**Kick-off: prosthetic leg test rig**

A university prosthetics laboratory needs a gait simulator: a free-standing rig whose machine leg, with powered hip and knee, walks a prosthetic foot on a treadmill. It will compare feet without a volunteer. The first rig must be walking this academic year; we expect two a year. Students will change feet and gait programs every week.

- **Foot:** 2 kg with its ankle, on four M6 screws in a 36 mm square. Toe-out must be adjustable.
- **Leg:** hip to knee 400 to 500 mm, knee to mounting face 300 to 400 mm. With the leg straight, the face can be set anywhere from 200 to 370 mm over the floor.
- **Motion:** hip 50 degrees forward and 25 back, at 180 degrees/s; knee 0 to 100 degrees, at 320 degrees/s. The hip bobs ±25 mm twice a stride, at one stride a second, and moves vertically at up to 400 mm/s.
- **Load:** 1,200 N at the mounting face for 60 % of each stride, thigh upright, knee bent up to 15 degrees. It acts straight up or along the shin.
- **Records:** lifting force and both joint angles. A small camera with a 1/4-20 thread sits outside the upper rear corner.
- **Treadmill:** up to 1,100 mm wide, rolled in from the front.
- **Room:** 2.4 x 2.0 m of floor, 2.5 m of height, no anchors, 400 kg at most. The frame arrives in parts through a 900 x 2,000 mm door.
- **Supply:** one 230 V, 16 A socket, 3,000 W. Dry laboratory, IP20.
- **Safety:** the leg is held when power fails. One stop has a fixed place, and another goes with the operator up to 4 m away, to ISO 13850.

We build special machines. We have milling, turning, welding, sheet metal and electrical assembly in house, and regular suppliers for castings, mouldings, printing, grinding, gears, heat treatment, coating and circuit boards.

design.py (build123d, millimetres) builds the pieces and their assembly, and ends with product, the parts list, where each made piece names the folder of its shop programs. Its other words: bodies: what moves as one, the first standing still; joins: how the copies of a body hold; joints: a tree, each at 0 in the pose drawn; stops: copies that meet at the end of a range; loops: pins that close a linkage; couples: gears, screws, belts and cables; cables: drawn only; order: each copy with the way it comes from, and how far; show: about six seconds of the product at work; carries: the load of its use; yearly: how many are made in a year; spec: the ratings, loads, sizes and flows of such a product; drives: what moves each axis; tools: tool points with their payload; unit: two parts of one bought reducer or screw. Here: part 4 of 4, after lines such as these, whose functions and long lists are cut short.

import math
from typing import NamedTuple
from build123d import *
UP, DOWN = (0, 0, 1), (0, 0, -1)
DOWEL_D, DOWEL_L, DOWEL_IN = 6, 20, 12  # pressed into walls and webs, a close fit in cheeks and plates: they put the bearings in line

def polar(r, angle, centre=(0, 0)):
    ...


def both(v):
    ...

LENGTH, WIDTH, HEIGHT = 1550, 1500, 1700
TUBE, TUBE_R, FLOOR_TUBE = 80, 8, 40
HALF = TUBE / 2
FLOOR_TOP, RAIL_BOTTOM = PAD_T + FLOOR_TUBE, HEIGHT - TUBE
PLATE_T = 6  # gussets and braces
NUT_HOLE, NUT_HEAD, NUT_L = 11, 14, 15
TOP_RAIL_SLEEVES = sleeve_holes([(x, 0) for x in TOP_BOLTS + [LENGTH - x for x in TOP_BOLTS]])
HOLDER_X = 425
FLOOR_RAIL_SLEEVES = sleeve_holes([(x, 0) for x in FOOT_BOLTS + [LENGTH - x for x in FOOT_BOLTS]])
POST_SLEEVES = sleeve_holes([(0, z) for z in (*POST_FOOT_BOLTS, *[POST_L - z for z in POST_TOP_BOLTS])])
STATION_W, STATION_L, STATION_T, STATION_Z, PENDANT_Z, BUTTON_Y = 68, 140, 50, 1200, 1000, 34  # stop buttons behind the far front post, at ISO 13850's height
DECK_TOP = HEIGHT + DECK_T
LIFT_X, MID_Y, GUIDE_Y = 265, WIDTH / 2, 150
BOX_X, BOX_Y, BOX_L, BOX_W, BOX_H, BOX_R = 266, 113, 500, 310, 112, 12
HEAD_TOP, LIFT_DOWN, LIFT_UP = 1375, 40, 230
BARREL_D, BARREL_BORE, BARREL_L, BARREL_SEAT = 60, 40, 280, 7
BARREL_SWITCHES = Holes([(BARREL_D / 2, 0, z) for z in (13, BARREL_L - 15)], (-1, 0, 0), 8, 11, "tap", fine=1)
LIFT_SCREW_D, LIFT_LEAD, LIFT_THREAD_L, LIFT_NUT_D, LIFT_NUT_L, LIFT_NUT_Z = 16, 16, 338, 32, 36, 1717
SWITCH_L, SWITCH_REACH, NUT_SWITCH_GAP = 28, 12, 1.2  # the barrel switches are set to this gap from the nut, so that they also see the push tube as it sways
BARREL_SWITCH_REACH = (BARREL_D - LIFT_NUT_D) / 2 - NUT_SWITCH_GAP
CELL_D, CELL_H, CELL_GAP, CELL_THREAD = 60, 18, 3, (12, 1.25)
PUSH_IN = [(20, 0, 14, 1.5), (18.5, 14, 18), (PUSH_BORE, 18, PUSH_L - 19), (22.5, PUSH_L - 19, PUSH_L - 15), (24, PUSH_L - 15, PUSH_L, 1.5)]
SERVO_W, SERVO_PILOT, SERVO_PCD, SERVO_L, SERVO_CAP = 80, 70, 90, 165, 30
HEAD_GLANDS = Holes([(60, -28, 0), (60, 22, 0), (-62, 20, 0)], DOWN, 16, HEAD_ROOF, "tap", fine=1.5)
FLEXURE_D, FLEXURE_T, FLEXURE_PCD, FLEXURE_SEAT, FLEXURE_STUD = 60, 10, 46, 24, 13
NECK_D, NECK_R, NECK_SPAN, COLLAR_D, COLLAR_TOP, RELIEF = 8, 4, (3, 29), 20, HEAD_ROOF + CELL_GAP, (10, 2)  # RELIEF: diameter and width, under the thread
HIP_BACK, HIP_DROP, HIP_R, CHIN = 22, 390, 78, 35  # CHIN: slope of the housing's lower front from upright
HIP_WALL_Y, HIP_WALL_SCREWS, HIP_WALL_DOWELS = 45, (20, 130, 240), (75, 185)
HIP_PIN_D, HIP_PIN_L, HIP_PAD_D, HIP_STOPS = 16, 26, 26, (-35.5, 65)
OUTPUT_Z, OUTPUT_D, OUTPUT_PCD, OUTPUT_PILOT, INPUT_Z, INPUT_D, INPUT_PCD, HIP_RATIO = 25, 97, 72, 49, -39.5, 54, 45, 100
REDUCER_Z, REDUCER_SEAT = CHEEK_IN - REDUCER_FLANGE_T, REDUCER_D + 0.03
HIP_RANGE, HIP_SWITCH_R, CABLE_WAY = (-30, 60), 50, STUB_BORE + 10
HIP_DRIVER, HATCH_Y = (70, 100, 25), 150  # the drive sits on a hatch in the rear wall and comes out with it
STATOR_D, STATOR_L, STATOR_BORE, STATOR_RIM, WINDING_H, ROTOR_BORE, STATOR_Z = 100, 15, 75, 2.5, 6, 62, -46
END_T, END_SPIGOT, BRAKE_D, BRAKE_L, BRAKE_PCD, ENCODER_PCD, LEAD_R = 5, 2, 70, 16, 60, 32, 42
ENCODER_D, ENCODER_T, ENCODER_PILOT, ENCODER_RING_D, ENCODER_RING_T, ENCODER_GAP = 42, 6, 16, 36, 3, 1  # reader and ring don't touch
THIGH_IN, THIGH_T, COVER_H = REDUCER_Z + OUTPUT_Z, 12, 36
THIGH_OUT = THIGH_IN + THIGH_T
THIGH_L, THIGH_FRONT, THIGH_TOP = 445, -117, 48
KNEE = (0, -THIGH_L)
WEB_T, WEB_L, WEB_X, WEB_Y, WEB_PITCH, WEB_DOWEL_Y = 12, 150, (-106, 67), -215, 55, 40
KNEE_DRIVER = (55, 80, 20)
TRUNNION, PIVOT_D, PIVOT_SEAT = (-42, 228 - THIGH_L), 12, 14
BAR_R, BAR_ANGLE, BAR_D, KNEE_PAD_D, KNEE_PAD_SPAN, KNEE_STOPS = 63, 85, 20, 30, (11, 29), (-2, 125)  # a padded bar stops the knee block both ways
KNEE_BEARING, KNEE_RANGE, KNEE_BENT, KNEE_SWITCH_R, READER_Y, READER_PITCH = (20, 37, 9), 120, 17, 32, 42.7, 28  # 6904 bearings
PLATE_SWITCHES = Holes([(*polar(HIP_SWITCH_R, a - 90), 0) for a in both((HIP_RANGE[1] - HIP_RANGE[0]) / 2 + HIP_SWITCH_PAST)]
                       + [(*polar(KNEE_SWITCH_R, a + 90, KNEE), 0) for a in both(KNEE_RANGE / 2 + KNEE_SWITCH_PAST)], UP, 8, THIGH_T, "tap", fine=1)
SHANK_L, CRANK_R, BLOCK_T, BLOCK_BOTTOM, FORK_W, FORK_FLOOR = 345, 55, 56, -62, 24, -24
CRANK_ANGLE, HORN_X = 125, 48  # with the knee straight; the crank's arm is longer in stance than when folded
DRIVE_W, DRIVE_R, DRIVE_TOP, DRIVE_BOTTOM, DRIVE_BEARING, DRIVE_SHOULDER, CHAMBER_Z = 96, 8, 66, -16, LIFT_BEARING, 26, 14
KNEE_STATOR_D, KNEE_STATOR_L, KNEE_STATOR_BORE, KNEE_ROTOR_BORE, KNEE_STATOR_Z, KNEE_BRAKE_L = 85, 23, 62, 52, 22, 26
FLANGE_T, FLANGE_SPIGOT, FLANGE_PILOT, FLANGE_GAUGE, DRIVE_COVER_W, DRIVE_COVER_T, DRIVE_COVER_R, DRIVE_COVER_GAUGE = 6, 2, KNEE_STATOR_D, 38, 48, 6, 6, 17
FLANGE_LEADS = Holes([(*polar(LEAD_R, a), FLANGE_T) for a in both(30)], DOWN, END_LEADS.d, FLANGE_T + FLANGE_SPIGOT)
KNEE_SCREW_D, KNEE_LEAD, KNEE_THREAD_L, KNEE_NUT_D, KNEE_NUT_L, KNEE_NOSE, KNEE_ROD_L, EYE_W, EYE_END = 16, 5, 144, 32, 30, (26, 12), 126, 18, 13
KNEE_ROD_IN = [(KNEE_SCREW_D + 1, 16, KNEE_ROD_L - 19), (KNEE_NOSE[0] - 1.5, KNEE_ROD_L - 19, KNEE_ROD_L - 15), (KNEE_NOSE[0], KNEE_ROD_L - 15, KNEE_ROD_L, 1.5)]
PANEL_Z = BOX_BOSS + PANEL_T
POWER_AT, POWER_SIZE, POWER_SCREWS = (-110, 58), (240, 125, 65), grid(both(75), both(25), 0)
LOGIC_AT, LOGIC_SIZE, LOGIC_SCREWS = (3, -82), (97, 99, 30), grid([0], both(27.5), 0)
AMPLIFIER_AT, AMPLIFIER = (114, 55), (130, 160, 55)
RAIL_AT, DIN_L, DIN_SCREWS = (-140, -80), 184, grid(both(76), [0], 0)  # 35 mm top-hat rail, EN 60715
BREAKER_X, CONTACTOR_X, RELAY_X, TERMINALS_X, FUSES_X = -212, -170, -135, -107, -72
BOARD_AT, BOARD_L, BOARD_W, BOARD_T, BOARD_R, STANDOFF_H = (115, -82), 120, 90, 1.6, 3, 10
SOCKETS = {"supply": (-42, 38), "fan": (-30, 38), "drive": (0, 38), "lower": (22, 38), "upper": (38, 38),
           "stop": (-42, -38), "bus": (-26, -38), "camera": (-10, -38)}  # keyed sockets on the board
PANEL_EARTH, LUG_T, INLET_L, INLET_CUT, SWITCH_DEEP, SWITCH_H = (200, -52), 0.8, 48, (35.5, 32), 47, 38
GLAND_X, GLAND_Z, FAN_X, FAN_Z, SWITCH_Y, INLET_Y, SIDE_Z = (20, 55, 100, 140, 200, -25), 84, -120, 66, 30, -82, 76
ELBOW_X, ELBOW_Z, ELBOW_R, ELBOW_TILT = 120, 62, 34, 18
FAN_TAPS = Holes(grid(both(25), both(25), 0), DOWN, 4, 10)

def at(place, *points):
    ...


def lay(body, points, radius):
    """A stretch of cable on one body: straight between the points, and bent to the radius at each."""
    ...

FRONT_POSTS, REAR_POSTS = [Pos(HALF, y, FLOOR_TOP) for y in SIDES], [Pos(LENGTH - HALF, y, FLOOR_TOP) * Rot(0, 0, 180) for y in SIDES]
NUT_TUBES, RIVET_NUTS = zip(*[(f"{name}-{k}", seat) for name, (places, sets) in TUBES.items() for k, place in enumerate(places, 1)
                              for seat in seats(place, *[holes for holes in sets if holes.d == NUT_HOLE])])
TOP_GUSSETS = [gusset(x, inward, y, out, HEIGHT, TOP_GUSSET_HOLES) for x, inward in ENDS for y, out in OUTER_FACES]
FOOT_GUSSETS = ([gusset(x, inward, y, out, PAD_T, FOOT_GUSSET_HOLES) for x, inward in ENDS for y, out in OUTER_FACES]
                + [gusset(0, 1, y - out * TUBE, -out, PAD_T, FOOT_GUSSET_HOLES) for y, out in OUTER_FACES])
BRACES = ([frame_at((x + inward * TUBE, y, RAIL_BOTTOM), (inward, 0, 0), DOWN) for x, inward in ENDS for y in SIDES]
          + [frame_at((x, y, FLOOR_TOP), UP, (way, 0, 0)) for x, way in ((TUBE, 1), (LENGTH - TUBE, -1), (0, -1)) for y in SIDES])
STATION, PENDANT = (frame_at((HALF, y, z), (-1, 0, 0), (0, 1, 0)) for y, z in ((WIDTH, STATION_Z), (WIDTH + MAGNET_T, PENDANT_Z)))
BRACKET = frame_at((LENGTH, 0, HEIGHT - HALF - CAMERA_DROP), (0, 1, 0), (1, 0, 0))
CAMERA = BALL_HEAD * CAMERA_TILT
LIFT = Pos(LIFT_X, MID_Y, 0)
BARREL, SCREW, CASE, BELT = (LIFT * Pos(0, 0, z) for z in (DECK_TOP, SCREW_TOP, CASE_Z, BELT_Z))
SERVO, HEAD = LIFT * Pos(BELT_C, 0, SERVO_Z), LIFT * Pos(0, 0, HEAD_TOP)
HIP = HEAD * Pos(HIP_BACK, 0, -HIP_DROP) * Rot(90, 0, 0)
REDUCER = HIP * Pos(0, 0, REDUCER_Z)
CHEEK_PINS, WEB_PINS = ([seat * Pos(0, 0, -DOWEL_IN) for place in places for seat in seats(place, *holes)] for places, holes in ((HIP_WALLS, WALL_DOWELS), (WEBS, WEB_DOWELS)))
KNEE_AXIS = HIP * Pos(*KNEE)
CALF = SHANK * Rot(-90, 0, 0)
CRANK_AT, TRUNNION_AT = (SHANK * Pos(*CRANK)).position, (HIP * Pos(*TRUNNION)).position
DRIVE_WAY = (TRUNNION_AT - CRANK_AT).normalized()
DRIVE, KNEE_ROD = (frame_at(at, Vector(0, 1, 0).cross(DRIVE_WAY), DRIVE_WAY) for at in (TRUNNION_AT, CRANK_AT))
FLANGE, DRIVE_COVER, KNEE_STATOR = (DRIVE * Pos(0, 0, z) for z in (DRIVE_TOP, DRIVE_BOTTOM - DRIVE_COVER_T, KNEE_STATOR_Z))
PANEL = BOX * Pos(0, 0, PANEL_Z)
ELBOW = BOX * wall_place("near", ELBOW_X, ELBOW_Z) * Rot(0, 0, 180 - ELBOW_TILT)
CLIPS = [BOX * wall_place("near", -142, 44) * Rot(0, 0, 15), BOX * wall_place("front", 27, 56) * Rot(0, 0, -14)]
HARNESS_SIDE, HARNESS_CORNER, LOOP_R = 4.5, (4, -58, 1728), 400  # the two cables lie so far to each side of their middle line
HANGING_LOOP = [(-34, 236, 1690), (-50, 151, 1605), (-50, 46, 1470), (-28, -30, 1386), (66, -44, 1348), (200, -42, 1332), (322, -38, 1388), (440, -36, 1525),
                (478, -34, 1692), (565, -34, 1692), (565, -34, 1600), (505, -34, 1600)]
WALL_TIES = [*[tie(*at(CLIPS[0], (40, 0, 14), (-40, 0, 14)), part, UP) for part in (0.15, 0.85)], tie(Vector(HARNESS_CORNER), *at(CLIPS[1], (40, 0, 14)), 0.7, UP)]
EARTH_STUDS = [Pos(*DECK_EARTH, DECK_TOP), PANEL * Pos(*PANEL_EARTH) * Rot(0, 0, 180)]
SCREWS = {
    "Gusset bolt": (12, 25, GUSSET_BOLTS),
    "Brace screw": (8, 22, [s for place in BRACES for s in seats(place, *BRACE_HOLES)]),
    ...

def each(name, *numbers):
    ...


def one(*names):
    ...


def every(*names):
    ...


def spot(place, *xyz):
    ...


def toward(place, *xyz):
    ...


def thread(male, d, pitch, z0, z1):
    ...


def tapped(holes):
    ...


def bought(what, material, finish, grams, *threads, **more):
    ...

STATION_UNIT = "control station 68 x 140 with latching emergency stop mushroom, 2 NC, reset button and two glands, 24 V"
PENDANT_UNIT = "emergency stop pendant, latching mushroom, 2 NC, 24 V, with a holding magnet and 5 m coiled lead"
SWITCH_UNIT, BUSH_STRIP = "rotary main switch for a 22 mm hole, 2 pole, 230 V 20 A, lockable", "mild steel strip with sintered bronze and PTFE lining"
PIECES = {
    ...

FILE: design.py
    "Standoff": bought("hexagon standoff M3 x 10, male and female", "brass", "nickel", 2, thread(True, 3, 0.5, -5, 0), thread(False, 3, 0.5, STANDOFF_H, STANDOFF_H - 6)),
    "Fan": bought("fan 60 x 25, 24 V 2 W", "PBT-GF30", "black plastic", 60, *tapped(FAN_TAPS)),
    "Stop station": bought(STATION_UNIT, "PC", "yellow plastic", 210),
    "Stop button": bought(STATION_UNIT, "PA6", "red plastic", 28),
    "Reset button": bought(STATION_UNIT, "PA6", "blue plastic", 8),
    "Pendant": bought(PENDANT_UNIT, "PC", "yellow plastic", 180),
    "Pendant magnet": bought(PENDANT_UNIT, "neodymium magnet", "nickel", 23),
    "Pendant stop button": bought(PENDANT_UNIT, "PA6", "red plastic", 28),
    "Main switch": bought(SWITCH_UNIT, "PA6", "red plastic", 35, thread(True, 22, 1.5, -13, 0)),
    "Switch contacts": bought(SWITCH_UNIT, "PA6 V0", "grey plastic", 70),
    "Switch nut": bought("panel nut M22 x 1.5", "PA6", "black plastic", 3, thread(False, 22, 1.5, 0, 5)),
    "Mains inlet": bought("IEC C20 inlet with line filter, 250 V 16 A, snap-in", "PA6 V0", "black plastic", 95),
    "Gland": bought("nylon dome gland M16 x 1.5 for cable of 4.5 to 10", "PA6", "black plastic", 7, thread(True, 16, 1.5, -9, 0)),
    "Gland nut": bought("gland lock nut M16 x 1.5", "PA6", "black plastic", 2, thread(False, 16, 1.5, 0, 5)),
    "Elbow gland": bought("elbow cable gland M25 x 1.5 with two-hole insert", "PA6", "#e4e2cc plastic", 45, thread(True, 25, 1.5, -11, 0)),
    "Elbow nut": bought("gland lock nut M25 x 1.5", "PA6", "#e4e2cc plastic", 4, thread(False, 25, 1.5, 0, 6)),
}
PIECES["Push tube"]["threads"] = [thread(False, s[0], s[3], s[1], s[2]) for s in PUSH_IN if len(s) > 3]
PIECES["Cell flexure"]["threads"] = [thread(True, *CELL_THREAD, COLLAR_TOP + RELIEF[1], COLLAR_TOP + FLEXURE_STUD)]
PIECES["Knee rod"]["threads"] = [thread(False, s[0], s[3], s[1], s[2]) for s in KNEE_ROD_IN if len(s) > 3]

BODIES = {
    "frame": one("Deck"),
    "lift screw": one("Lift screw", "Screw spacer", "Lift lock nut", "Screw guide", "Guide clip", "Screw pulley", "Screw key", "Set screw") + each("Lift inner ring", 1, 2),
    "lift rotor": one("Lift motor shaft", "Motor pulley", "Motor key") + ["Set screw-2"],
    "carriage": one("Head", "Lift nut", "Push tube", "Load cell", "Cell flexure", "Near cheek", "Far cheek", "Hip guard", "Hip drive", "Reducer housing", "Motor can",
                    "Hip stator", "Hip windings", "End plate", "Hip encoder", "Hip brake", "Hip stub", "Stub bush", "Stub clip", "Hip target", "Hip inner ring",
                    "Hip wall", "Hatch wall", "Hip hatch") + each("Lead bush", 1, 2, 3) + each("Gland", 1, 2, 3) + each("Cheek dowel", *range(1, 9))
    + [copy for name in ("Guide rod", "Rod cap", "Head dowel", "Hip stop pin", "Hip pad", "Encoder screw") for copy in each(name, 1, 2)] + each("Bumper", 1, 2, 3, 4) + each("Strike washer", 1, 2, 3, 4)
    + every("Rod screw", "Cell screw", "Head screw", "Cheek screw", "Guard screw", "Hip drive screw", "Hatch screw", "Reducer screw", "End screw", "Stub screw") + each("Brake screw", 1, 2, 3),
    "hip rotor": one("Reducer input", "Rotor hub", "Hip rotor", "Hip encoder ring", "Hip brake disc") + each("Hub screw"),
    "thigh": one("Near plate", "Far plate", "Reducer output", "Hip cap", "Hip outer ring", "Near cover", "Far cover", "Knee drive", "Knee encoder reader", "Stop bar")
    + [copy for name in ("Thigh web", "Pivot bush", "Knee pad", "Knee outer ring") for copy in each(name, 1, 2)] + each("Limit switch", 1, 2, 3, 4) + each("Web dowel", *range(1, 9))
    + every("Output screw", "Web screw", "Cover screw", "Reader screw", "Knee drive screw"),
    "knee cylinder": one("Drive body", "Motor flange", "Bearing cover", "Knee stator", "Knee windings", "Screw encoder", "Knee brake")
    + [copy for name in ("Trunnion", "Drive outer ring", "Flange bush") for copy in each(name, 1, 2)] + each("Flange screw") + each("Brake screw", 4, 5, 6) + each("Encoder screw", 3, 4),
    "knee screw": one("Knee screw", "Knee lock nut", "Knee key", "Knee hub", "Knee rotor", "Screw encoder ring", "Knee brake disc") + each("Drive inner ring", 1, 2),
    "knee rod": one("Knee rod", "Knee nut") + each("Pivot bush", 3, 4),
    "shank": one("Knee block", "Crank pin", "Knee target", "Knee shaft", "Knee washer", "Near spacer", "Far spacer", "Knee encoder ring", "Pylon", "Shank shell")
    + one("Tube adapter", "Foot adapter") + each("Knee inner ring", 1, 2) + every("Shaft screw", "Adapter screw", "Pinch screw", "Shell screw"),
}


def reach(bend):
    """From the knee drive's trunnions to the crank pin."""
    return math.dist(TRUNNION, polar(CRANK_R, CRANK_ANGLE + bend, KNEE))


def hinge(name, base, moves, place, axis, **more):
    return {"name": name, "type": "hinge", "on": base, "moves": moves, "at": spot(place, 0, 0, 0), "axis": list(axis), **more}


JOINTS = [
    {"name": "lift", "type": "slide", "on": "frame", "moves": "carriage", "at": spot(LIFT, 0, 0, DECK_TOP), "axis": list(UP), "range": [-LIFT_DOWN, LIFT_UP]},
    hinge("lift screw", "frame", "lift screw", SCREW, UP),
    hinge("lift rotor", "frame", "lift rotor", SERVO, UP),
    hinge("hip", "carriage", "thigh", HIP, (0, 1, 0), range=list(HIP_RANGE)),
    hinge("hip rotor", "carriage", "hip rotor", REDUCER, (0, 1, 0)),
    hinge("knee", "thigh", "shank", KNEE_AXIS, (0, -1, 0), range=[-KNEE_BENT, KNEE_RANGE - KNEE_BENT]),
    hinge("knee trunnion", "thigh", "knee cylinder", DRIVE, (0, 1, 0), range=[-6, 4]),
    hinge("knee screw", "knee cylinder", "knee screw", DRIVE, DRIVE_WAY),
    {"name": "knee stroke", "type": "slide", "on": "knee cylinder", "moves": "knee rod", "at": spot(KNEE_ROD, 0, 0, KNEE_ROD_L), "axis": list(-DRIVE_WAY),
     "range": [reach(bend) - reach(KNEE_BENT) for bend in KNEE_STOPS]},
]

SLEEVE_TUBES = [name for names, holes in ((each("Floor rail", 1, 2), FLOOR_RAIL_SLEEVES), (each("Top rail", 1, 2), TOP_RAIL_SLEEVES),
                                          (each("Front post", 1, 2) + each("Rear post", 1, 2), POST_SLEEVES)) for name in names for _ in holes[0].at]
JOINS = [
    *[[f"Sleeve-{k + 1}", tube, "weld"] for k, tube in enumerate(SLEEVE_TUBES)],  # MAG, ground flush, the thread chased afterwards
    *[[f"Rivet nut-{k + 1}", tube, "crimp"] for k, tube in enumerate(NUT_TUBES)],  # set after coating
    *[[f"{level} cap-{k + 1}", f"{level} rail-{k // 2 + 1}", "weld"] for level in ("Floor", "Top") for k in range(4)],
    *[["Floor cross rail-1", side, "weld"] for side in each("Floor rail", 1, 2)],
    *[[cross, side, "weld"] for cross in ("Cross rail-1", "Cross rail-2", "Rear rail-1") for side in each("Top rail", 1, 2)],
    *[[f"Circlip-{k + 1}", f"Guide housing-{k // 2 + 1}", "snap"] for k in range(4)],
    *[[f"Bumper-{k + 1}", f"Guide rod-{k % 2 + 1}", "press"] for k in range(4)],
    *[[f"Strike washer-{k}", f"Bumper-{k}", "glue"] for k in range(1, 5)],
    *[[f"Pivot bush-{k + 1}", seat, "press"] for k, seat in enumerate(one("Near plate", "Far plate", "Knee rod", "Knee rod"))],
    *[[f"Cheek dowel-{k + 1}", one("Hip wall", "Hatch wall")[k // 4], "press"] for k in range(8)],
    *[[f"Web dowel-{k + 1}", f"Thigh web-{k // 4 + 1}", "press"] for k in range(8)],
    *[[f"Hip stop pin-{k + 1}", cheek, "press"] for k, cheek in enumerate(one("Near cheek", "Far cheek"))],
    *[[f"Hip pad-{k}", f"Hip stop pin-{k}", "press"] for k in (1, 2)],
    *[[f"{name}-{k}", seat, "press"] for name, seat in (("Knee pad", "Stop bar-1"), ("Trunnion", "Drive body-1"), ("Hinge pin", "Box base-1")) for k in (1, 2)],
    *[[f"Head dowel-{k + 1}", wall, "press"] for k, wall in enumerate(one("Hip wall", "Hatch wall"))],
    *[[f"Knee outer ring-{k + 1}", seat, "press"] for k, seat in enumerate(one("Near plate", "Far plate"))],
    *[[adapter, "Pylon-1", "clamp"] for adapter in one("Tube adapter", "Foot adapter")],
    *[[f"Latch-{k + 1}", rim, "clamp"] for k in range(2) for rim in one("Box base", "Box lid")],
    *[[f"Cable clip-{k}", "Box base-1", "glue"] for k in (1, 2)],
    *[[unit, "DIN rail-1", "snap"] for unit in one("Breaker", "Contactor", "Safety relay", "Terminal block", "Fuse holder")],
    ["Nose bush-1", "Nose-1", "press"], ["Guide clip-1", "Lift screw-1", "snap"], ["Hip outer ring-1", "Far plate-1", "press"],
    ["Stub clip-1", "Hip stub-1", "snap"], ["Hip stator-1", "Motor can-1", "glue"], ["Hip rotor-1", "Rotor hub-1", "glue"],
    ["Hip encoder ring-1", "Rotor hub-1", "glue"], ["Hip target-1", "Far cheek-1", "press"], ["Crank pin-1", "Knee block-1", "press"],
    ["Knee target-1", "Knee block-1", "press"], ["Knee stator-1", "Drive body-1", "glue"], ["Knee rotor-1", "Knee hub-1", "glue"],
    ["Screw encoder ring-1", "Knee screw-1", "glue"], *[[bush, "Motor flange-1", "snap"] for bush in each("Flange bush", 1, 2)],
    ["Pendant magnet-1", "Pendant-1", "glue"], ["Pendant magnet-1", "Front post-2", "magnet"],
    ["Mains inlet-1", "Box base-1", "snap"], ["Stub bush-1", "Hip stub-1", "snap"], *[[bush, "End plate-1", "snap"] for bush in each("Lead bush", 1, 2, 3)],
    # The ball nuts' torque reverses, 4 N m at most on the lift: these four are threads, tightened with high-strength locker
    ["Lift nut-1", "Push tube-1", "glue"], ["Load cell-1", "Push tube-1", "glue"], ["Cell flexure-1", "Load cell-1", "glue"], ["Knee nut-1", "Knee rod-1", "glue"],
]

NEAR, FAR, FRONT, REAR = (0, -1, 0), (0, 1, 0), (-1, 0, 0), (1, 0, 0)


def put(names, way=None, travel=40):
    names = [names if names[0] == "@" or names[-1].isdigit() else f"{names}-1"] if isinstance(names, str) else names
    return {"put": names, **({"from": list(way), "travel": travel} if way else {})}


def push_in(name, length, places, numbers):
    """Steps that put these copies in along their axes, those of one direction together."""
    ways = {}
    for n in numbers or range(1, len(places) + 1):
        ways.setdefault(tuple(toward(places[n - 1], 0, 0, 1)), []).append(f"{name}-{n}")
    return [put(names, way, length + 2) for way, names in ways.items()]


def drive_in(name, *numbers):
    return push_in(name, *SCREWS[name][1:], numbers)


def rivet_nuts(*tubes):
    return push_in("Rivet nut", NUT_L, RIVET_NUTS, [k for k, tube in enumerate(NUT_TUBES, 1) if tube.startswith(tubes)])


def group(name, *steps):
    return {"group": name, "steps": list(steps)}


def sleeves(tube):
    return put([f"Sleeve-{k + 1}" for k, name in enumerate(SLEEVE_TUBES) if name == tube], NEAR, TUBE + 5)


def capped(level, k):
    return group(f"{level} side {k}", put(f"{level} rail-{k}"), sleeves(f"{level} rail-{k}"), put(f"{level} cap-{2 * k - 1}", FRONT), put(f"{level} cap-{2 * k}", REAR))


def rings(name, k):
    return [f"{name} outer ring-{k}", f"{name} inner ring-{k}"]


def bolt_up(low, high, post=None):
    """The frame's bolts and screws between two heights; with post, only those in it."""
    def chosen(p):
        return low < round(p.Z) <= high and (post is None or math.dist((p.X, p.Y), tuple(post.position)[:2]) < TUBE)
    return [step for name in ("Gusset bolt", "Brace screw") for step in drive_in(name, *[k for k, seat in enumerate(SCREWS[name][2], 1) if chosen(seat.position)])]


def corners(gusset_name, plates, *braces):
    return [put(f"{gusset_name}-{k}", (0, out, 0)) for k, (_, _, out) in enumerate(plates, 1)] + [put(f"Brace-{k}", toward(BRACES[k - 1], 1, 0, 1)) for k in braces]


def dowels(name, places, first):
    return push_in(name, DOWEL_IN, places, range(first, first + 4))


FOOT_LEVEL, TOP_LEVEL = FLOOR_TOP + PLATE_T, RAIL_BOTTOM - PLATE_T - 1
POSTS = each("Front post", 1, 2) + each("Rear post", 1, 2)
ALONG, BACK = list(DRIVE_WAY), list(-DRIVE_WAY)
SHIN, SOLE = toward(CALF, 0, 0, 1), toward(CALF, 0, 0, -1)
ORDER = [
    # welded frames
    *[capped(level, k) for level in ("Floor", "Top") for k in (1, 2)],
    *[group(f"post {k}", put(name), sleeves(name), *rivet_nuts(name)) for k, name in enumerate(POSTS, 1)],
    group("floor frame", put("Floor cross rail"), put("@Floor side 1", NEAR), put("@Floor side 2", FAR), *rivet_nuts("Floor"), put(each("Pad", *range(1, 7)), DOWN, 20)),
    group("top frame", put("@Top side 1"), put(["Cross rail-1", "Cross rail-2", "Rear rail-1"], FAR), put("@Top side 2", FAR), *rivet_nuts("Top", "Cross", "Rear rail")),
    # gussets and braces go on first and make a seat for each post, which is bolted at once; the bolts are tightened when the frame is square
    put("@floor frame"), *corners("Foot gusset", FOOT_GUSSETS, *range(5, 11)), *bolt_up(0, FOOT_LEVEL),
    *[step for k, place in enumerate(FRONT_POSTS + REAR_POSTS, 1) for step in (put(f"@post {k}", UP, 230), *bolt_up(FOOT_LEVEL, HEIGHT / 2, place))],
    *corners("Top gusset", TOP_GUSSETS, 1, 2, 3, 4), *bolt_up(HEIGHT / 2, TOP_LEVEL), put("@top frame", UP, 90), *bolt_up(TOP_LEVEL, HEIGHT),
    put("Deck", UP), put(each("Deck screw", *range(1, 13)), UP, 30), put("Cable holder", DOWN, 20),
    put("Lift prop", UP), *drive_in("Prop screw"),
    put("Camera bracket", REAR), *drive_in("Bracket screw"), put("Ball head", FRONT), *drive_in("Camera screw"), put("Camera", toward(CAMERA, 0, 0, 1)),
    put(one("Stop station", "Stop button", "Reset button"), FAR), *drive_in("Station screw"), put(one("Pendant", "Pendant magnet", "Pendant stop button"), FAR),
    # guides; their screws and the nose's are tightened last, while the carriage is run up and down
    *[group(f"guide {k}", put(f"Guide housing-{k}"), put(f"Ball bush-{2 * k - 1}", DOWN, 80), put(f"Circlip-{2 * k - 1}", DOWN, 10),
            put(f"Ball bush-{2 * k}", UP, 80), put(f"Circlip-{2 * k}", UP, 10)) for k in (1, 2)],
    *[group(f"rod {k}", put(f"Guide rod-{k}"), put(f"Strike washer-{k + 2}", UP, 25), put(f"Bumper-{k + 2}", UP, 25), put(f"Rod cap-{k}", UP),
            *drive_in("Rod screw", k)) for k in (1, 2)],
    put("@guide 1", UP, 90), put("@guide 2", UP, 90), *drive_in("Guide screw"), put("@rod 1", UP, 520), put("@rod 2", UP, 520),
    put(each("Strike washer", 1, 2), DOWN, 45), put(each("Bumper", 1, 2), DOWN, 45),
    # electric cylinder
    group("lift spindle", put(one("Lift screw", "Lift nut")), put("Screw guide", DOWN, 15), put("Guide clip", FRONT, 12), put("Push tube", DOWN, 100), put("Thrust housing", UP, 80),
          put(rings("Lift", 1), UP, 70), put(rings("Lift", 2), UP, 60), put("Screw spacer", UP, 50), put("Lift lock nut", UP, 40)),
    group("nose", put("Nose"), put("Nose bush", DOWN, 30)),
    put("Barrel", UP), put("@nose", DOWN), *drive_in("Nose screw"), put("@lift spindle", UP, 640), put(each("Barrel switch", 1, 2), REAR, 15),
    put("Belt case", UP, 55), *drive_in("Case screw"), put("Screw key", FRONT, 5), put("Screw pulley", UP, 35), put("Set screw-1", FRONT, 40),
    group("servo", put(one("Lift motor", "Lift motor shaft")), put("Motor key", REAR, 8), put("Motor pulley", DOWN, 35), put("Set screw-2", REAR, 8),
          put("Motor plate", DOWN, 40), *drive_in("Servo screw")),
    {"put": one("Belt"), "in_place": "wound"}, {"put": ["@servo"], "path": [[-70, 0, 0], [0, 0, 40]]}, *drive_in("Plate screw"), put("Load cell", DOWN, 15),
    # hip
    group("can", put("Motor can"), put(one("Hip stator", "Hip windings"), FAR, 40)),
    group("rotor", put("Rotor hub"), put("Hip rotor", FAR, 55), put("Hip encoder ring", FAR)),
    group("end plate", put("End plate"), put(each("Lead bush", 1, 2, 3), FAR, 10), put("Hip encoder", NEAR), *drive_in("Encoder screw", 1, 2)),
    group("far cheek", put("Far cheek"), put("Hip target", FAR, 15), put("Hip stop pin-2", FAR, 15), put("Hip pad-2", FAR, 16), put("Hip stub", FAR), *drive_in("Stub screw"),
          put("Stub bush", NEAR, 32)),
    group("front wall", put("Hip wall"), *dowels("Cheek dowel", CHEEK_PINS, 1)), group("rear wall", put("Hatch wall"), *dowels("Cheek dowel", CHEEK_PINS, 5)),
    group("head", put("Head"), put("Cell flexure", DOWN, 100), *drive_in("Cell screw"), put(each("Gland", 1, 2, 3), UP, 12)),
    group("hatch", put("Hip hatch"), put("Hip drive", FRONT), *drive_in("Hip drive screw")),
    # knee drive and shank
    group("drive body", put("Drive body"), put("Trunnion-1", NEAR, 25), put("Trunnion-2", FAR, 25), put(one("Knee stator", "Knee windings"), ALONG, 55)),
    group("knee rotor", put("Knee hub"), put("Knee rotor", ALONG, 30)),
    group("motor flange", put("Motor flange"), put(each("Flange bush", 1, 2), ALONG, 12), put("Screw encoder", BACK, 10), *drive_in("Encoder screw", 3, 4)),
    # the two bushes in the rod's eye are pressed in, then burnished in line to 12.03 H7, so that they run free on the m6 crank pin
    group("knee spindle", put(one("Knee screw", "Knee nut")), put("Knee rod", BACK, 115), put("Pivot bush-3", NEAR, 12), put("Pivot bush-4", FAR, 12),
          put("Bearing cover", ALONG, 115), put(rings("Drive", 1), ALONG, 110), put(rings("Drive", 2), ALONG, 100), put("Knee key", toward(DRIVE, 1, 0, 0), 8),
          put("@drive body", ALONG, 110), *drive_in("Flange screw", 5, 6, 7, 8), put("@knee rotor", ALONG, 90), put("Knee lock nut", ALONG, 60), put("Screw encoder ring", ALONG),
          put("@motor flange", ALONG), *drive_in("Flange screw", 1, 2, 3, 4), put(one("Knee brake", "Knee brake disc"), ALONG), *drive_in("Brake screw", 4, 5, 6)),
    group("shank", put("Knee block"), put("Knee target", FAR, 20), put("Tube adapter", SOLE), *drive_in("Adapter screw"), put("Pylon", SOLE), put("Foot adapter", SOLE),
          *drive_in("Pinch screw"), put("Shank shell", SOLE, 330), *drive_in("Shell screw"), put("@knee spindle", ALONG, 50), put("Crank pin", NEAR, 60)),
    group("front web", put("Thigh web-1"), *dowels("Web dowel", WEB_PINS, 1)),
    group("rear web", put("Thigh web-2"), *dowels("Web dowel", WEB_PINS, 5), put("Knee drive", FRONT), *drive_in("Knee drive screw")),
    group("stop bar", put("Stop bar"), put("Knee pad-1", NEAR, 75), put("Knee pad-2", FAR, 75)),
    *[group(f"{side.lower()} plate", put(f"{side} plate"), put(f"Pivot bush-{k}", inward, 12), put(rings("Knee", k), outward, 15), *more)
      for side, k, inward, outward, more in (("Near", 1, FAR, NEAR, [put("Knee encoder reader", FAR), *drive_in("Reader screw")]),
                                             ("Far", 2, NEAR, FAR, [put(rings("Hip", 1), FAR, 15), put(each("Limit switch", 1, 2, 3, 4), FAR, 15)]))],
    group("leg", put("Near cheek"), put("Hip stop pin-1", NEAR, 15), put("Hip pad-1", NEAR, 16), put(one("Reducer housing", "Reducer output", "Reducer input"), FAR),
          put("@rotor", FAR), *drive_in("Hub screw"), put("@can", FAR, 100), *drive_in("Reducer screw"), put("@end plate", FAR), *drive_in("End screw"),
          put(one("Hip brake", "Hip brake disc"), FAR), *drive_in("Brake screw", 1, 2, 3), put("@front wall", FAR), put("@rear wall", FAR), *drive_in("Cheek screw", *range(1, 7)),
          put("@far cheek", FAR), *drive_in("Cheek screw", *range(7, 13)), put("Hip guard", DOWN, 160), *drive_in("Guard screw"), put(each("Head dowel", 1, 2), UP, 15),
          put("@head", UP, 60), *drive_in("Head screw"), put("@hatch", REAR), *drive_in("Hatch screw"),
          put("@near plate", NEAR), put("Hip cap", NEAR), *drive_in("Output screw"), put("@front web", FAR), put("@rear web", FAR), *drive_in("Web screw", *range(1, 7)),
          # the knee shaft stands in the near bearing, and all that it carries is threaded on
          put("Knee shaft", NEAR, 175), put("Knee encoder ring", FAR, 165), put("Near spacer", FAR, 150), put("@shank", FAR, 170), put("Far spacer", FAR, 60), put("@stop bar", FAR, 120),
          put("@far plate", FAR), *drive_in("Web screw", *range(7, 13)), put("Stub clip", FAR, 10), put("Knee washer", FAR), *drive_in("Shaft screw"),
          put("Near cover", NEAR, 50), put("Far cover", FAR), *drive_in("Cover screw")),
    put("@leg", DOWN, 30), *drive_in("Rod screw", 3, 4),  # the push tube is turned by its flats, which screws the load cell down on the flexure, with 25 N m
    # control box
    group("panel", put("Mounting plate"), put(one("Power supply", "Logic supply", "Lift drive", "DIN rail"), UP), *drive_in("Supply screw"), *drive_in("Logic screw"),
          *drive_in("Panel screw"), put(one("Breaker", "Contactor", "Safety relay", "Terminal block", "Fuse holder"), UP), put(each("Standoff", 1, 2, 3, 4), UP, 10),
          put("Controller board", UP), *drive_in("Board screw")),
    put("Box base", UP), put("@panel", UP, 110), *drive_in("Box screw"), put("Earth lug-1", UP), put("Earth lug-2", UP, 110), *drive_in("Earth screw"), put("Fan", UP, 80), *drive_in("Fan screw"),
    put("Main switch", REAR, 50), put("Switch nut", FRONT, 15), put("Switch contacts", UP, 60), put("Mains inlet", REAR, 55), put(each("Gland", *range(4, 10)), FAR, 12),
    put(each("Gland nut", *range(1, 7)), NEAR, 10), put("Elbow gland", NEAR, 15), put("Elbow nut", FAR, 10), put("Cable clip-1", NEAR), put("Cable clip-2", FRONT),
    put("Box lid", UP), put("Hinge pin-1", FRONT, 55), put("Hinge pin-2", REAR, 55), put(each("Latch", 1, 2), NEAR, 12), *drive_in("Lid screw"), put("Lid nut", DOWN, 10),

    {"put": each("Cable tie", 1, 2, 3) + each("Loop tie", 1, 2, 3), "in_place": "tied"},
]


def cable(d, finish, *stretches):
    """Stretches are (body, points) or (body, points, radius); between two of them the cable hangs free."""
    return {"d": d, "finish": finish, "through": [s for body, points, *radius in stretches for s in lay(body, points, *radius or [4 * d])]}


def down_to(terminal, height):
    return at(PANEL, (*terminal[:2], height), terminal)


def jumper(d, finish, start, end, height):
    return cable(d, finish, ("frame", down_to(start, height)[::-1] + down_to(end, height)))


def cores(finishes, starts, ends, height, d=3):
    return [jumper(d, finish, a, b, height + (d + 0.5) * k) for k, (finish, a, b) in enumerate(zip(finishes, starts, ends))]


def row(x, y, z, dx, dy, count=2):
    return [(x + k * dx, y + k * dy, z) for k in range(count)]


def socket(name):
    return BOARD_AT[0] + SOCKETS[name][0], BOARD_AT[1] + SOCKETS[name][1], STANDOFF_H + BOARD_T


def gland_way(k, terminal, height, aside=0):
    """From a terminal in the box, over the drives and out through a gland."""
    x, z = GLAND_X[k] + aside, GLAND_Z - PANEL_Z
    return down_to(terminal, height)[::-1] + at(PANEL, (x, 75, height), (x, 125, z), (x, BOX_W / 2 + 45, z))


def harness(d, finish, side, start, gland, plug):
    """From the box through the elbow, round the post in a loop and through the holder, in which it slides, to the head and the hip drive."""
    off = HARNESS_SIDE * side
    inside = down_to(start, 112)[::-1] + at(PANEL, (ELBOW_X + 1.4 * side, -70, 112)) + at(ELBOW, (0, off, -85))
    wall = (at(ELBOW, (0, off, -20), (0, off, ELBOW_R), (ELBOW_R + 45, off, ELBOW_R)) + at(Pos(), (255, -66, 1780 + 11 * side))
            + at(CLIPS[0], (40, off, 14)) + [p for place in WALL_TIES[:2] for p in at(place, (off, 0, 0))] + at(CLIPS[0], (-40, off, 14))
            + at(Pos(0, 0, off), HARNESS_CORNER) + at(WALL_TIES[2], (off, 0, 0)) + at(CLIPS[1], (40, off, 14), (0, off, 14)))
    loop = at(CLIPS[1], (-10, off, 14), (-115, off, 14 - off)) + at(Pos(off, -off, off), *HANGING_LOOP)
    holder = at(Pos(HOLDER_X + off, HALF, RAIL_BOTTOM - 20), (50, -74 - off, 0), (0, -74 - off, 0), (0, 50, 0), (-5, 80, -45))
    x, y, _ = HEAD_GLANDS.at[gland]
    head = at(HEAD, (x + 15, -200, 22), (x + 5, y - 70, 62), (x, y, 62), (x, y, -55)) + at(HIP, (-15, 285, plug), (-15, HIP_PLUGS[1], plug), (HIP_PLUG_X, HIP_PLUGS[1], plug))
    return cable(d, finish, ("frame", inside + wall, ELBOW_R), ("frame", loop, LOOP_R), ("frame", holder), ("carriage", head))


def hip_lead(d, angle, plug, drop, *end):
    """From the hip drive down behind the motor, and in through a hole of the end plate."""
    x, y = polar(LEAD_R, angle)
    return cable(d, "black rubber", ("carriage", at(HIP, (HIP_PLUG_X, HIP_PLUGS[0], plug), (drop, HIP_PLUGS[0], plug), (x, 95, -54), (x, y, -54), *[(x, y, z) for z in end[:1]], *end[1:])))


def through_stub(d, finish, x, plug, *beyond):
    """From the hip drive down behind the brake and through the hollow stub, in which it twists, to under the far cover."""
    inside = at(HIP, (HIP_PLUG_X, HIP_PLUGS[0], plug), (x, HIP_PLUGS[0], plug), (x, 100, -53.5), (x, 0, -53.5), (x, 0, -78))
    return cable(d, finish, ("carriage", inside, 3 * d), ("thigh", at(HIP, (x, 0, -88), (x, 0, COVER_LANE), *beyond), 3 * d))


def knee_switch_lead(k):
    """From a limit switch on the far plate, under the cover and through a window to the knee drive."""
    (x, y, _), lane, plug = PLATE_SWITCHES.at[2 + k], 10 + 14 * k, 5 * k - 22
    return cable(3, "black rubber", ("thigh", at(HIP, (x, y, -THIGH_OUT - 16), (x, y, COVER_LANE), (lane, -290, COVER_LANE), (lane, -290, -50), (lane - 10, KNEE_PLUGS[0], plug),
                                                (KNEE_PLUG_X, KNEE_PLUGS[0], plug))))


def knee_lead(d, plug, way, arch, *end):
    """From the knee drive up, and in an arch that follows the motor's swing over to the point way on its flange."""
    top = ((KNEE_LANE - TRUNNION[0] + way[0]) / 2, (way[1] - plug) / 2, arch)
    return cable(d, "black rubber", ("thigh", at(HIP, (KNEE_PLUG_X, KNEE_PLUGS[1], plug), (KNEE_LANE, KNEE_PLUGS[1], plug), (KNEE_LANE, KNEE_PLUGS[1] + 45, plug)), 3 * d),
                 ("knee cylinder", at(FLANGE, top, (*way, arch), *end), 3 * d))


LIVE, NEUTRAL, EARTH, PLUS, MINUS = "brown plastic", "blue plastic", "#9cc21e plastic", "red plastic", "black plastic"
MAINS, DIRECT = (LIVE, NEUTRAL), (PLUS, MINUS)
HIP_PLUG_X, HIP_PLUGS = HIP_R - HIP_DRIVER[2], [HIP_WALL_Y + HATCH_Y + y for y in both(HIP_DRIVER[1] / 2 - 9)]
KNEE_PLUG_X, KNEE_PLUGS = WEB_X[1] - WEB_T / 2 - KNEE_DRIVER[2], [WEB_Y + y for y in both(KNEE_DRIVER[1] / 2 - 9)]
STUD, EARTH_BLOCK = (PANEL_EARTH[0], PANEL_EARTH[1] + 13, 5), row(TERMINALS_X + 12, RAIL_AT[1] - 17.5, 48, 0, 7, 6)
DECK_LANE, COVER_LANE, KNEE_LANE = DECK_TOP + 5, -112.5, 22
POWER_X, LOGIC_X = (place[0] + size[0] / 2 - 8 for place, size in ((POWER_AT, POWER_SIZE), (LOGIC_AT, LOGIC_SIZE)))  # their rows of terminals
POWER_Z, LOGIC_Z, SIGNAL_X, MOTOR_X = POWER_SIZE[2] - 12, LOGIC_SIZE[2] - 12, *[AMPLIFIER_AT[0] + x for x in both(AMPLIFIER[1] / 2 - 9)]
SWITCH_IN, SWITCH_OUT = (row(BOX_L / 2 - deep, SWITCH_Y - 8, SIDE_Z + SWITCH_H / 2 - PANEL_Z, 0, 16) for deep in (24, 40))
MOTOR_WAY, ENCODER_WAY = (p[:2] for p in FLANGE_LEADS.at)

# Rails: 230 V 16 A from the inlet and its filter, through the main switch and the breaker. The contactor passes it to the lift drive (4.2 A out, where its torque limit is set)
#   and to the 48 V 42 A supply. 24 V 3.2 A stays on for board, safety relay, fan, brakes, the drives' logic, switches and camera. 5 V 0.5 A and 3.3 V are made on the board.
# 48 V: hip and knee each have a 25 A fuse and a pair of the black cable (4 x 2.5 mm2). Each drive limits its draw to 18 A (864 W), whatever its phase current,
#   so that all axes together stay under 3000 W at the socket: rated torque holds up to about 85 % of full speed, peak torque to a quarter of it.
# Earth: from the inlet to the earth block, and from there a wire each to both supplies, the lift drive, the mounting plate and the deck.
# Stop buttons: station and pendant lie in series in both channels of the safety relay. Its first contacts make all three drives brake to rest under power and close
#   their brakes; 0.3 s later the delayed ones take torque off all three, cut the brakes' 24 V and drop the contactor, whatever the controller does.
#   Only the reset button brings power back.
# Lift motor, encoder and brake: lift drive, over the deck. The drive switches the brake itself, across a varistor, and closes it when it trips.
#   Barrel switches, fan and camera: the board's sockets. The two switch leads share a gland with a two-hole insert.
# Hip motor, Hall sensors, encoder, brake, the two hip switches and load cell: hip drive (20 A, 50 A peak). The grey cable brings 24 V, quick stop, safe torque off and CAN.
# Knee motor, brake, both encoders and the two knee switches: knee drive (20 A, 50 A peak).
#   Its 48 V pair and the grey cable's cores are looped through at the hip drive's plug, and go on through the hollow hip stub.
# Leads that carry several cores are drawn as one, and their spare length at the hatch and the coils of the pendant's lead are left out
CABLES = [
    *[cable(3, finish, ("frame", at(PANEL, (BOX_L / 2 - INLET_L, y, SIDE_Z - PANEL_Z), (184, y, SIDE_Z - PANEL_Z), (184, y, height)) + down_to(end, height)))
      for finish, y, end, height in zip((*MAINS, EARTH), (INLET_Y - 8, INLET_Y, INLET_Y + 8), (*SWITCH_IN, EARTH_BLOCK[0]), (105, 101, 97))],
    *cores(MAINS, SWITCH_OUT, row(BREAKER_X + 9, -111, 45, -18, 0), 120),
    *cores(MAINS, row(BREAKER_X + 9, -46, 45, -18, 0), row(CONTACTOR_X + 5, -52, 45, -10, 0), 80),
    *cores(MAINS, row(BREAKER_X + 9, -54, 45, -18, 0), row(LOGIC_X, -124, LOGIC_Z, 0, 8), 100),
    *cores(MAINS, row(CONTACTOR_X + 5, -104, 45, -10, 0), row(POWER_X, 8, POWER_Z, 0, 9), 84),
    *cores(MAINS, row(CONTACTOR_X + 5, -111, 45, -10, 0), row(MOTOR_X, 0, AMPLIFIER[2], 0, 8), 107),
    *cores(4 * [EARTH], EARTH_BLOCK[1:], ((LOGIC_X, -108, LOGIC_Z), STUD, (MOTOR_X, 52, AMPLIFIER[2]), (POWER_X, 26, POWER_Z)), 74),
    cable(5, EARTH, ("frame", gland_way(0, EARTH_BLOCK[-1], 96) + at(EARTH_STUDS[0], (0, -50, 2.5), (0, -18, 2.5)))),
    *cores(DIRECT, row(POWER_X, 70, POWER_Z, 0, 12), row(FUSES_X - 9, -110, 45, 18, 0), 90, 5),
    *cores(DIRECT, row(LOGIC_X, -60, LOGIC_Z, 0, 8), row(TERMINALS_X, -105, 45, 6, 0), 70),
    jumper(4, MINUS, (TERMINALS_X + 6, -55, 45), (RELAY_X + 6, -41, 45), 80),
    jumper(4, MINUS, (RELAY_X, -113, 45), (CONTACTOR_X - 16, -108, 45), 82),
    jumper(4, MINUS, (LOGIC_X, -42, LOGIC_Z), socket("supply"), 50),
    jumper(4, "grey plastic", (RELAY_X + 6, -120, 45), socket("stop"), 72),
    jumper(4, "grey plastic", (TERMINALS_X - 9, -105, 45), socket("bus"), 78),
    jumper(4, "grey plastic", (RELAY_X - 6, -41, 45), (SIGNAL_X, 30, AMPLIFIER[2]), 78),
    jumper(4, MINUS, (RELAY_X - 6, -54, 45), (MOTOR_X, 70, AMPLIFIER[2]), 88),
    cable(6, "grey plastic", ("frame", gland_way(5, (RELAY_X + 4, -52, 45), 110) + at(Pos(), (180, 430, DECK_LANE), (66, WIDTH - 100, DECK_LANE), (66, WIDTH + 22, DECK_LANE))
                              + at(STATION, (-26, 400, 10), (-26, 220, 10), (0, 140, STATION_T / 2), (0, STATION_L / 2, STATION_T / 2)))),
    cable(6, "black rubber", ("frame", at(STATION, (0, -STATION_L / 2, STATION_T / 2)) + at(PENDANT, (0, STATION_W / 2, STATION_T / 2)))),
    jumper(5, "grey plastic", socket("drive"), (SIGNAL_X, 5, AMPLIFIER[2]), 82),
    jumper(3, MINUS, socket("fan"), (FAN_X + 25, 135, FAN_Z + 30 - PANEL_Z), 104),
    cable(8, "#d9691c plastic", ("frame", gland_way(4, (MOTOR_X, 24, AMPLIFIER[2]), 112) + at(Pos(), (480, 430, DECK_LANE), (505, MID_Y, DECK_LANE))
                                 + at(SERVO, (105, 0, SERVO_L - 26), (SERVO_W / 2 + 16, 0, SERVO_L - 26)))),
    cable(6, "black rubber", ("frame", gland_way(3, (SIGNAL_X, 60, AMPLIFIER[2]), 100) + at(Pos(), (420, 430, DECK_LANE), (490, MID_Y + 12, DECK_LANE))
                              + at(SERVO, (90, 12, SERVO_L + 14), (46, 0, SERVO_L + 14)))),
    *[cable(3, "black rubber", ("frame", gland_way(1, socket(name), 90 + 4 * k, 4 * k - 2) + at(Pos(4 * k, 0, 0), (340, 420, DECK_LANE), (340, MID_Y - 40, DECK_LANE))
                                + at(BARREL, (75 + 4 * k, 0, z), (BARREL_D / 2 + SWITCH_L - BARREL_SWITCH_REACH, 0, z)))) for k, (name, (_, _, z)) in enumerate(zip(("lower", "upper"), BARREL_SWITCHES.at))],
    cable(5, "black rubber", ("frame", gland_way(2, socket("camera"), 124) + at(Pos(), (380, 400, DECK_LANE + 10), (545, 350, DECK_LANE + 10), (555, HALF, HEIGHT + 3),
                                                                                 (LENGTH - 14, HALF, HEIGHT + 3), (LENGTH - 14, -23, HEIGHT + 3))
                              + at(BRACKET, (-23, 0, -14)) + at(CAMERA, (40, 0, 14), (13, 0, 14)))),
    harness(10, "#1c2028 rubber", 1, (FUSES_X, -50, 45), 0, 18),
    harness(7, "#9aa0ac plastic", -1, (TERMINALS_X - 6, -55, 45), 1, -18),
    cable(5, "black rubber", ("carriage", at(HEAD, (0, CELL_D / 2, 12), (0, 62, 12), (-8, 62, 78), (*HEAD_GLANDS.at[2][:2], 78), (*HEAD_GLANDS.at[2][:2], -55))
                              + at(HIP, (-70, HIP_PLUGS[1], 0), (HIP_PLUG_X, HIP_PLUGS[1], 0)))),
    hip_lead(6, 65, 20, -5, STATOR_Z + REDUCER_Z - STATOR_L - WINDING_H),
    hip_lead(3, 25, 8, 15, STATOR_Z + REDUCER_Z - STATOR_L - WINDING_H),
    hip_lead(1.2, 120, -2, -10, -23, (*polar(21, 120), -23)),  # flat encoder lead
    cable(4, "black rubber", ("carriage", at(HIP, (HIP_PLUG_X, HIP_PLUGS[0], -12), (-30, HIP_PLUGS[0], -12), (-62, 90, -41), (-62, 0, -41), (-BRAKE_D / 2, 0, -41)))),
    through_stub(8, "#9aa0ac plastic", 0, -25, (16, -125, COVER_LANE), (16, -125, -18), (16, KNEE_PLUGS[1], -18), (KNEE_PLUG_X, KNEE_PLUGS[1], -18)),
    *[through_stub(3, "black rubber", math.copysign(9, x), plug, (x, y, COVER_LANE), (x, y, -THIGH_OUT - 16)) for (x, y, _), plug in zip(PLATE_SWITCHES.at, (-19, -16))],
    knee_lead(6, -7, MOTOR_WAY, 33, (*MOTOR_WAY, KNEE_STATOR_Z + KNEE_STATOR_L + WINDING_H - DRIVE_TOP - 1)),
    knee_lead(3, 6, ENCODER_WAY, 40, (*ENCODER_WAY, -FLANGE_SPIGOT - ENCODER_T / 2 - 4), (*polar(ENCODER_D / 2, 30), -FLANGE_SPIGOT - ENCODER_T / 2)),
    knee_lead(3, 16, polar(BRAKE_D / 2, -10), 25),
    cable(3, "black rubber", ("thigh", at(HIP, (-14, READER_Y + 8 - THIGH_L, THIGH_IN - 5), (-14, -300, THIGH_IN - 5), (10, KNEE_PLUGS[0], 15), (KNEE_PLUG_X, KNEE_PLUGS[0], 15)))),
    *[knee_switch_lead(k) for k in (0, 1)],
]


# An open laboratory rig: no guard covers the leg. It is run by radio from outside the frame, with the wired stop pendant at hand
product = {
    "name": "Prosthetic leg test rig",
    "yearly": 2,
    "pieces": PIECES,
    "bodies": BODIES,
    "joins": JOINS,
    "joints": JOINTS,
    "stops": [{"joint": "lift", "at": LIFT_UP, "between": ["Strike washer-1", "Guide housing-1"]},
              {"joint": "lift", "at": -LIFT_DOWN, "between": ["Strike washer-3", "Guide housing-1"]},
              *[{"joint": "hip", "at": angle, "between": one("Near plate", "Hip pad")} for angle in HIP_STOPS],
              *[{"joint": "knee", "at": bend - KNEE_BENT, "between": one("Knee block", "Knee pad")} for bend in KNEE_STOPS]],
    "loops": [{"between": ["knee rod", "shank"], "at": list(CRANK_AT), "axis": [0, 1, 0]}],
    "couples": [
        {"follows": "lift screw", "drive": "lift", "ratio": -360 / LIFT_LEAD, "between": one("Lift screw", "Lift nut"), "unit": True},
        {"follows": "lift rotor", "drive": "lift screw", "between": one("Motor pulley", "Screw pulley"), "belt": "Belt-1"},
        {"follows": "hip rotor", "drive": "hip", "ratio": -HIP_RATIO, "between": one("Reducer input", "Reducer output"), "unit": True},
        {"follows": "knee screw", "drive": "knee stroke", "ratio": 360 / KNEE_LEAD, "between": one("Knee screw", "Knee nut"), "unit": True},
    ],
    "drives": [
        # 2.39 N m x 32 / 20 on a 16 mm lead, 87 % efficient. The drive's torque limit is set there, to stay under 3000 W at the socket.
        # Downward it is set to 1200 N: with the leg's weight that stays under the 2500 N that would jack the frame up
        {"joint": "lift", "by": one("Lift motor", "Lift motor shaft"), "rated": 1300, "peak": 1300, "speed": 500, "brake": True},
        # 2.4 N m x 100 x 70 %, and 6 N m at 50 A; the brake holds 200 N m
        {"joint": "hip", "by": one("Hip stator", "Hip rotor"), "rated": 168, "peak": 420, "speed": 200, "brake": True},
        # 2 N m on a 5 mm lead, 90 % efficient, pushes 2260 N, and 5650 N at 50 A, at up to 350 mm/s; the brake holds 5000 N.
        # The crank's arm is 29 mm with the knee straight, 44 at 17 degrees (98 N m, 246 peak), 51 at 32 degrees (116 N m, 290 peak), 55 at most, and 26 when folded.
        # Torque and speed change with it; the least of each is given
        {"joint": "knee", "by": one("Knee stator", "Knee rotor"), "rated": 59, "peak": 149, "speed": 365, "brake": True},
    ],
    "tools": [{"on": "Foot adapter-1", "at": spot(CALF, 0, 0, -SHANK_L), "payload_kg": 2}],  # a prosthetic foot with its ankle
    "cables": CABLES,
    "order": ORDER,
    "show": [
        {"move": {"lift": -20, "hip": 25, "knee": -12}, "seconds": 0.8},
        *3 * [{"move": {"lift": 5, "hip": 0, "knee": -5}, "seconds": 0.3}, {"move": {"lift": -25, "hip": -20, "knee": 15}, "seconds": 0.3},
              {"move": {"lift": 20, "hip": 20, "knee": 50}, "seconds": 0.35}, {"move": {"lift": -20, "hip": 28, "knee": -12}, "seconds": 0.3}],
        {"move": {"lift": 200, "hip": 55, "knee": 85}, "seconds": 1},
        {"move": {"lift": 0, "hip": 0, "knee": 0}, "seconds": 1},
    ],
    "carries": [{"on": ["Foot adapter-1"], "newtons": 1200, "way": list(UP)}],  # the ground's push in stance
    "spec": {"grams": 330000, "volts": 230, "watts": 3000, "ip": 20, "mates": [["Foot adapter-1", "holes 36"]],
             "loads": [{"on": "Foot adapter-1", "newtons": 1200, "way": SHIN, "at": spot(CALF, 0, 0, -SHANK_L)}]},  # the same push along the shin
}
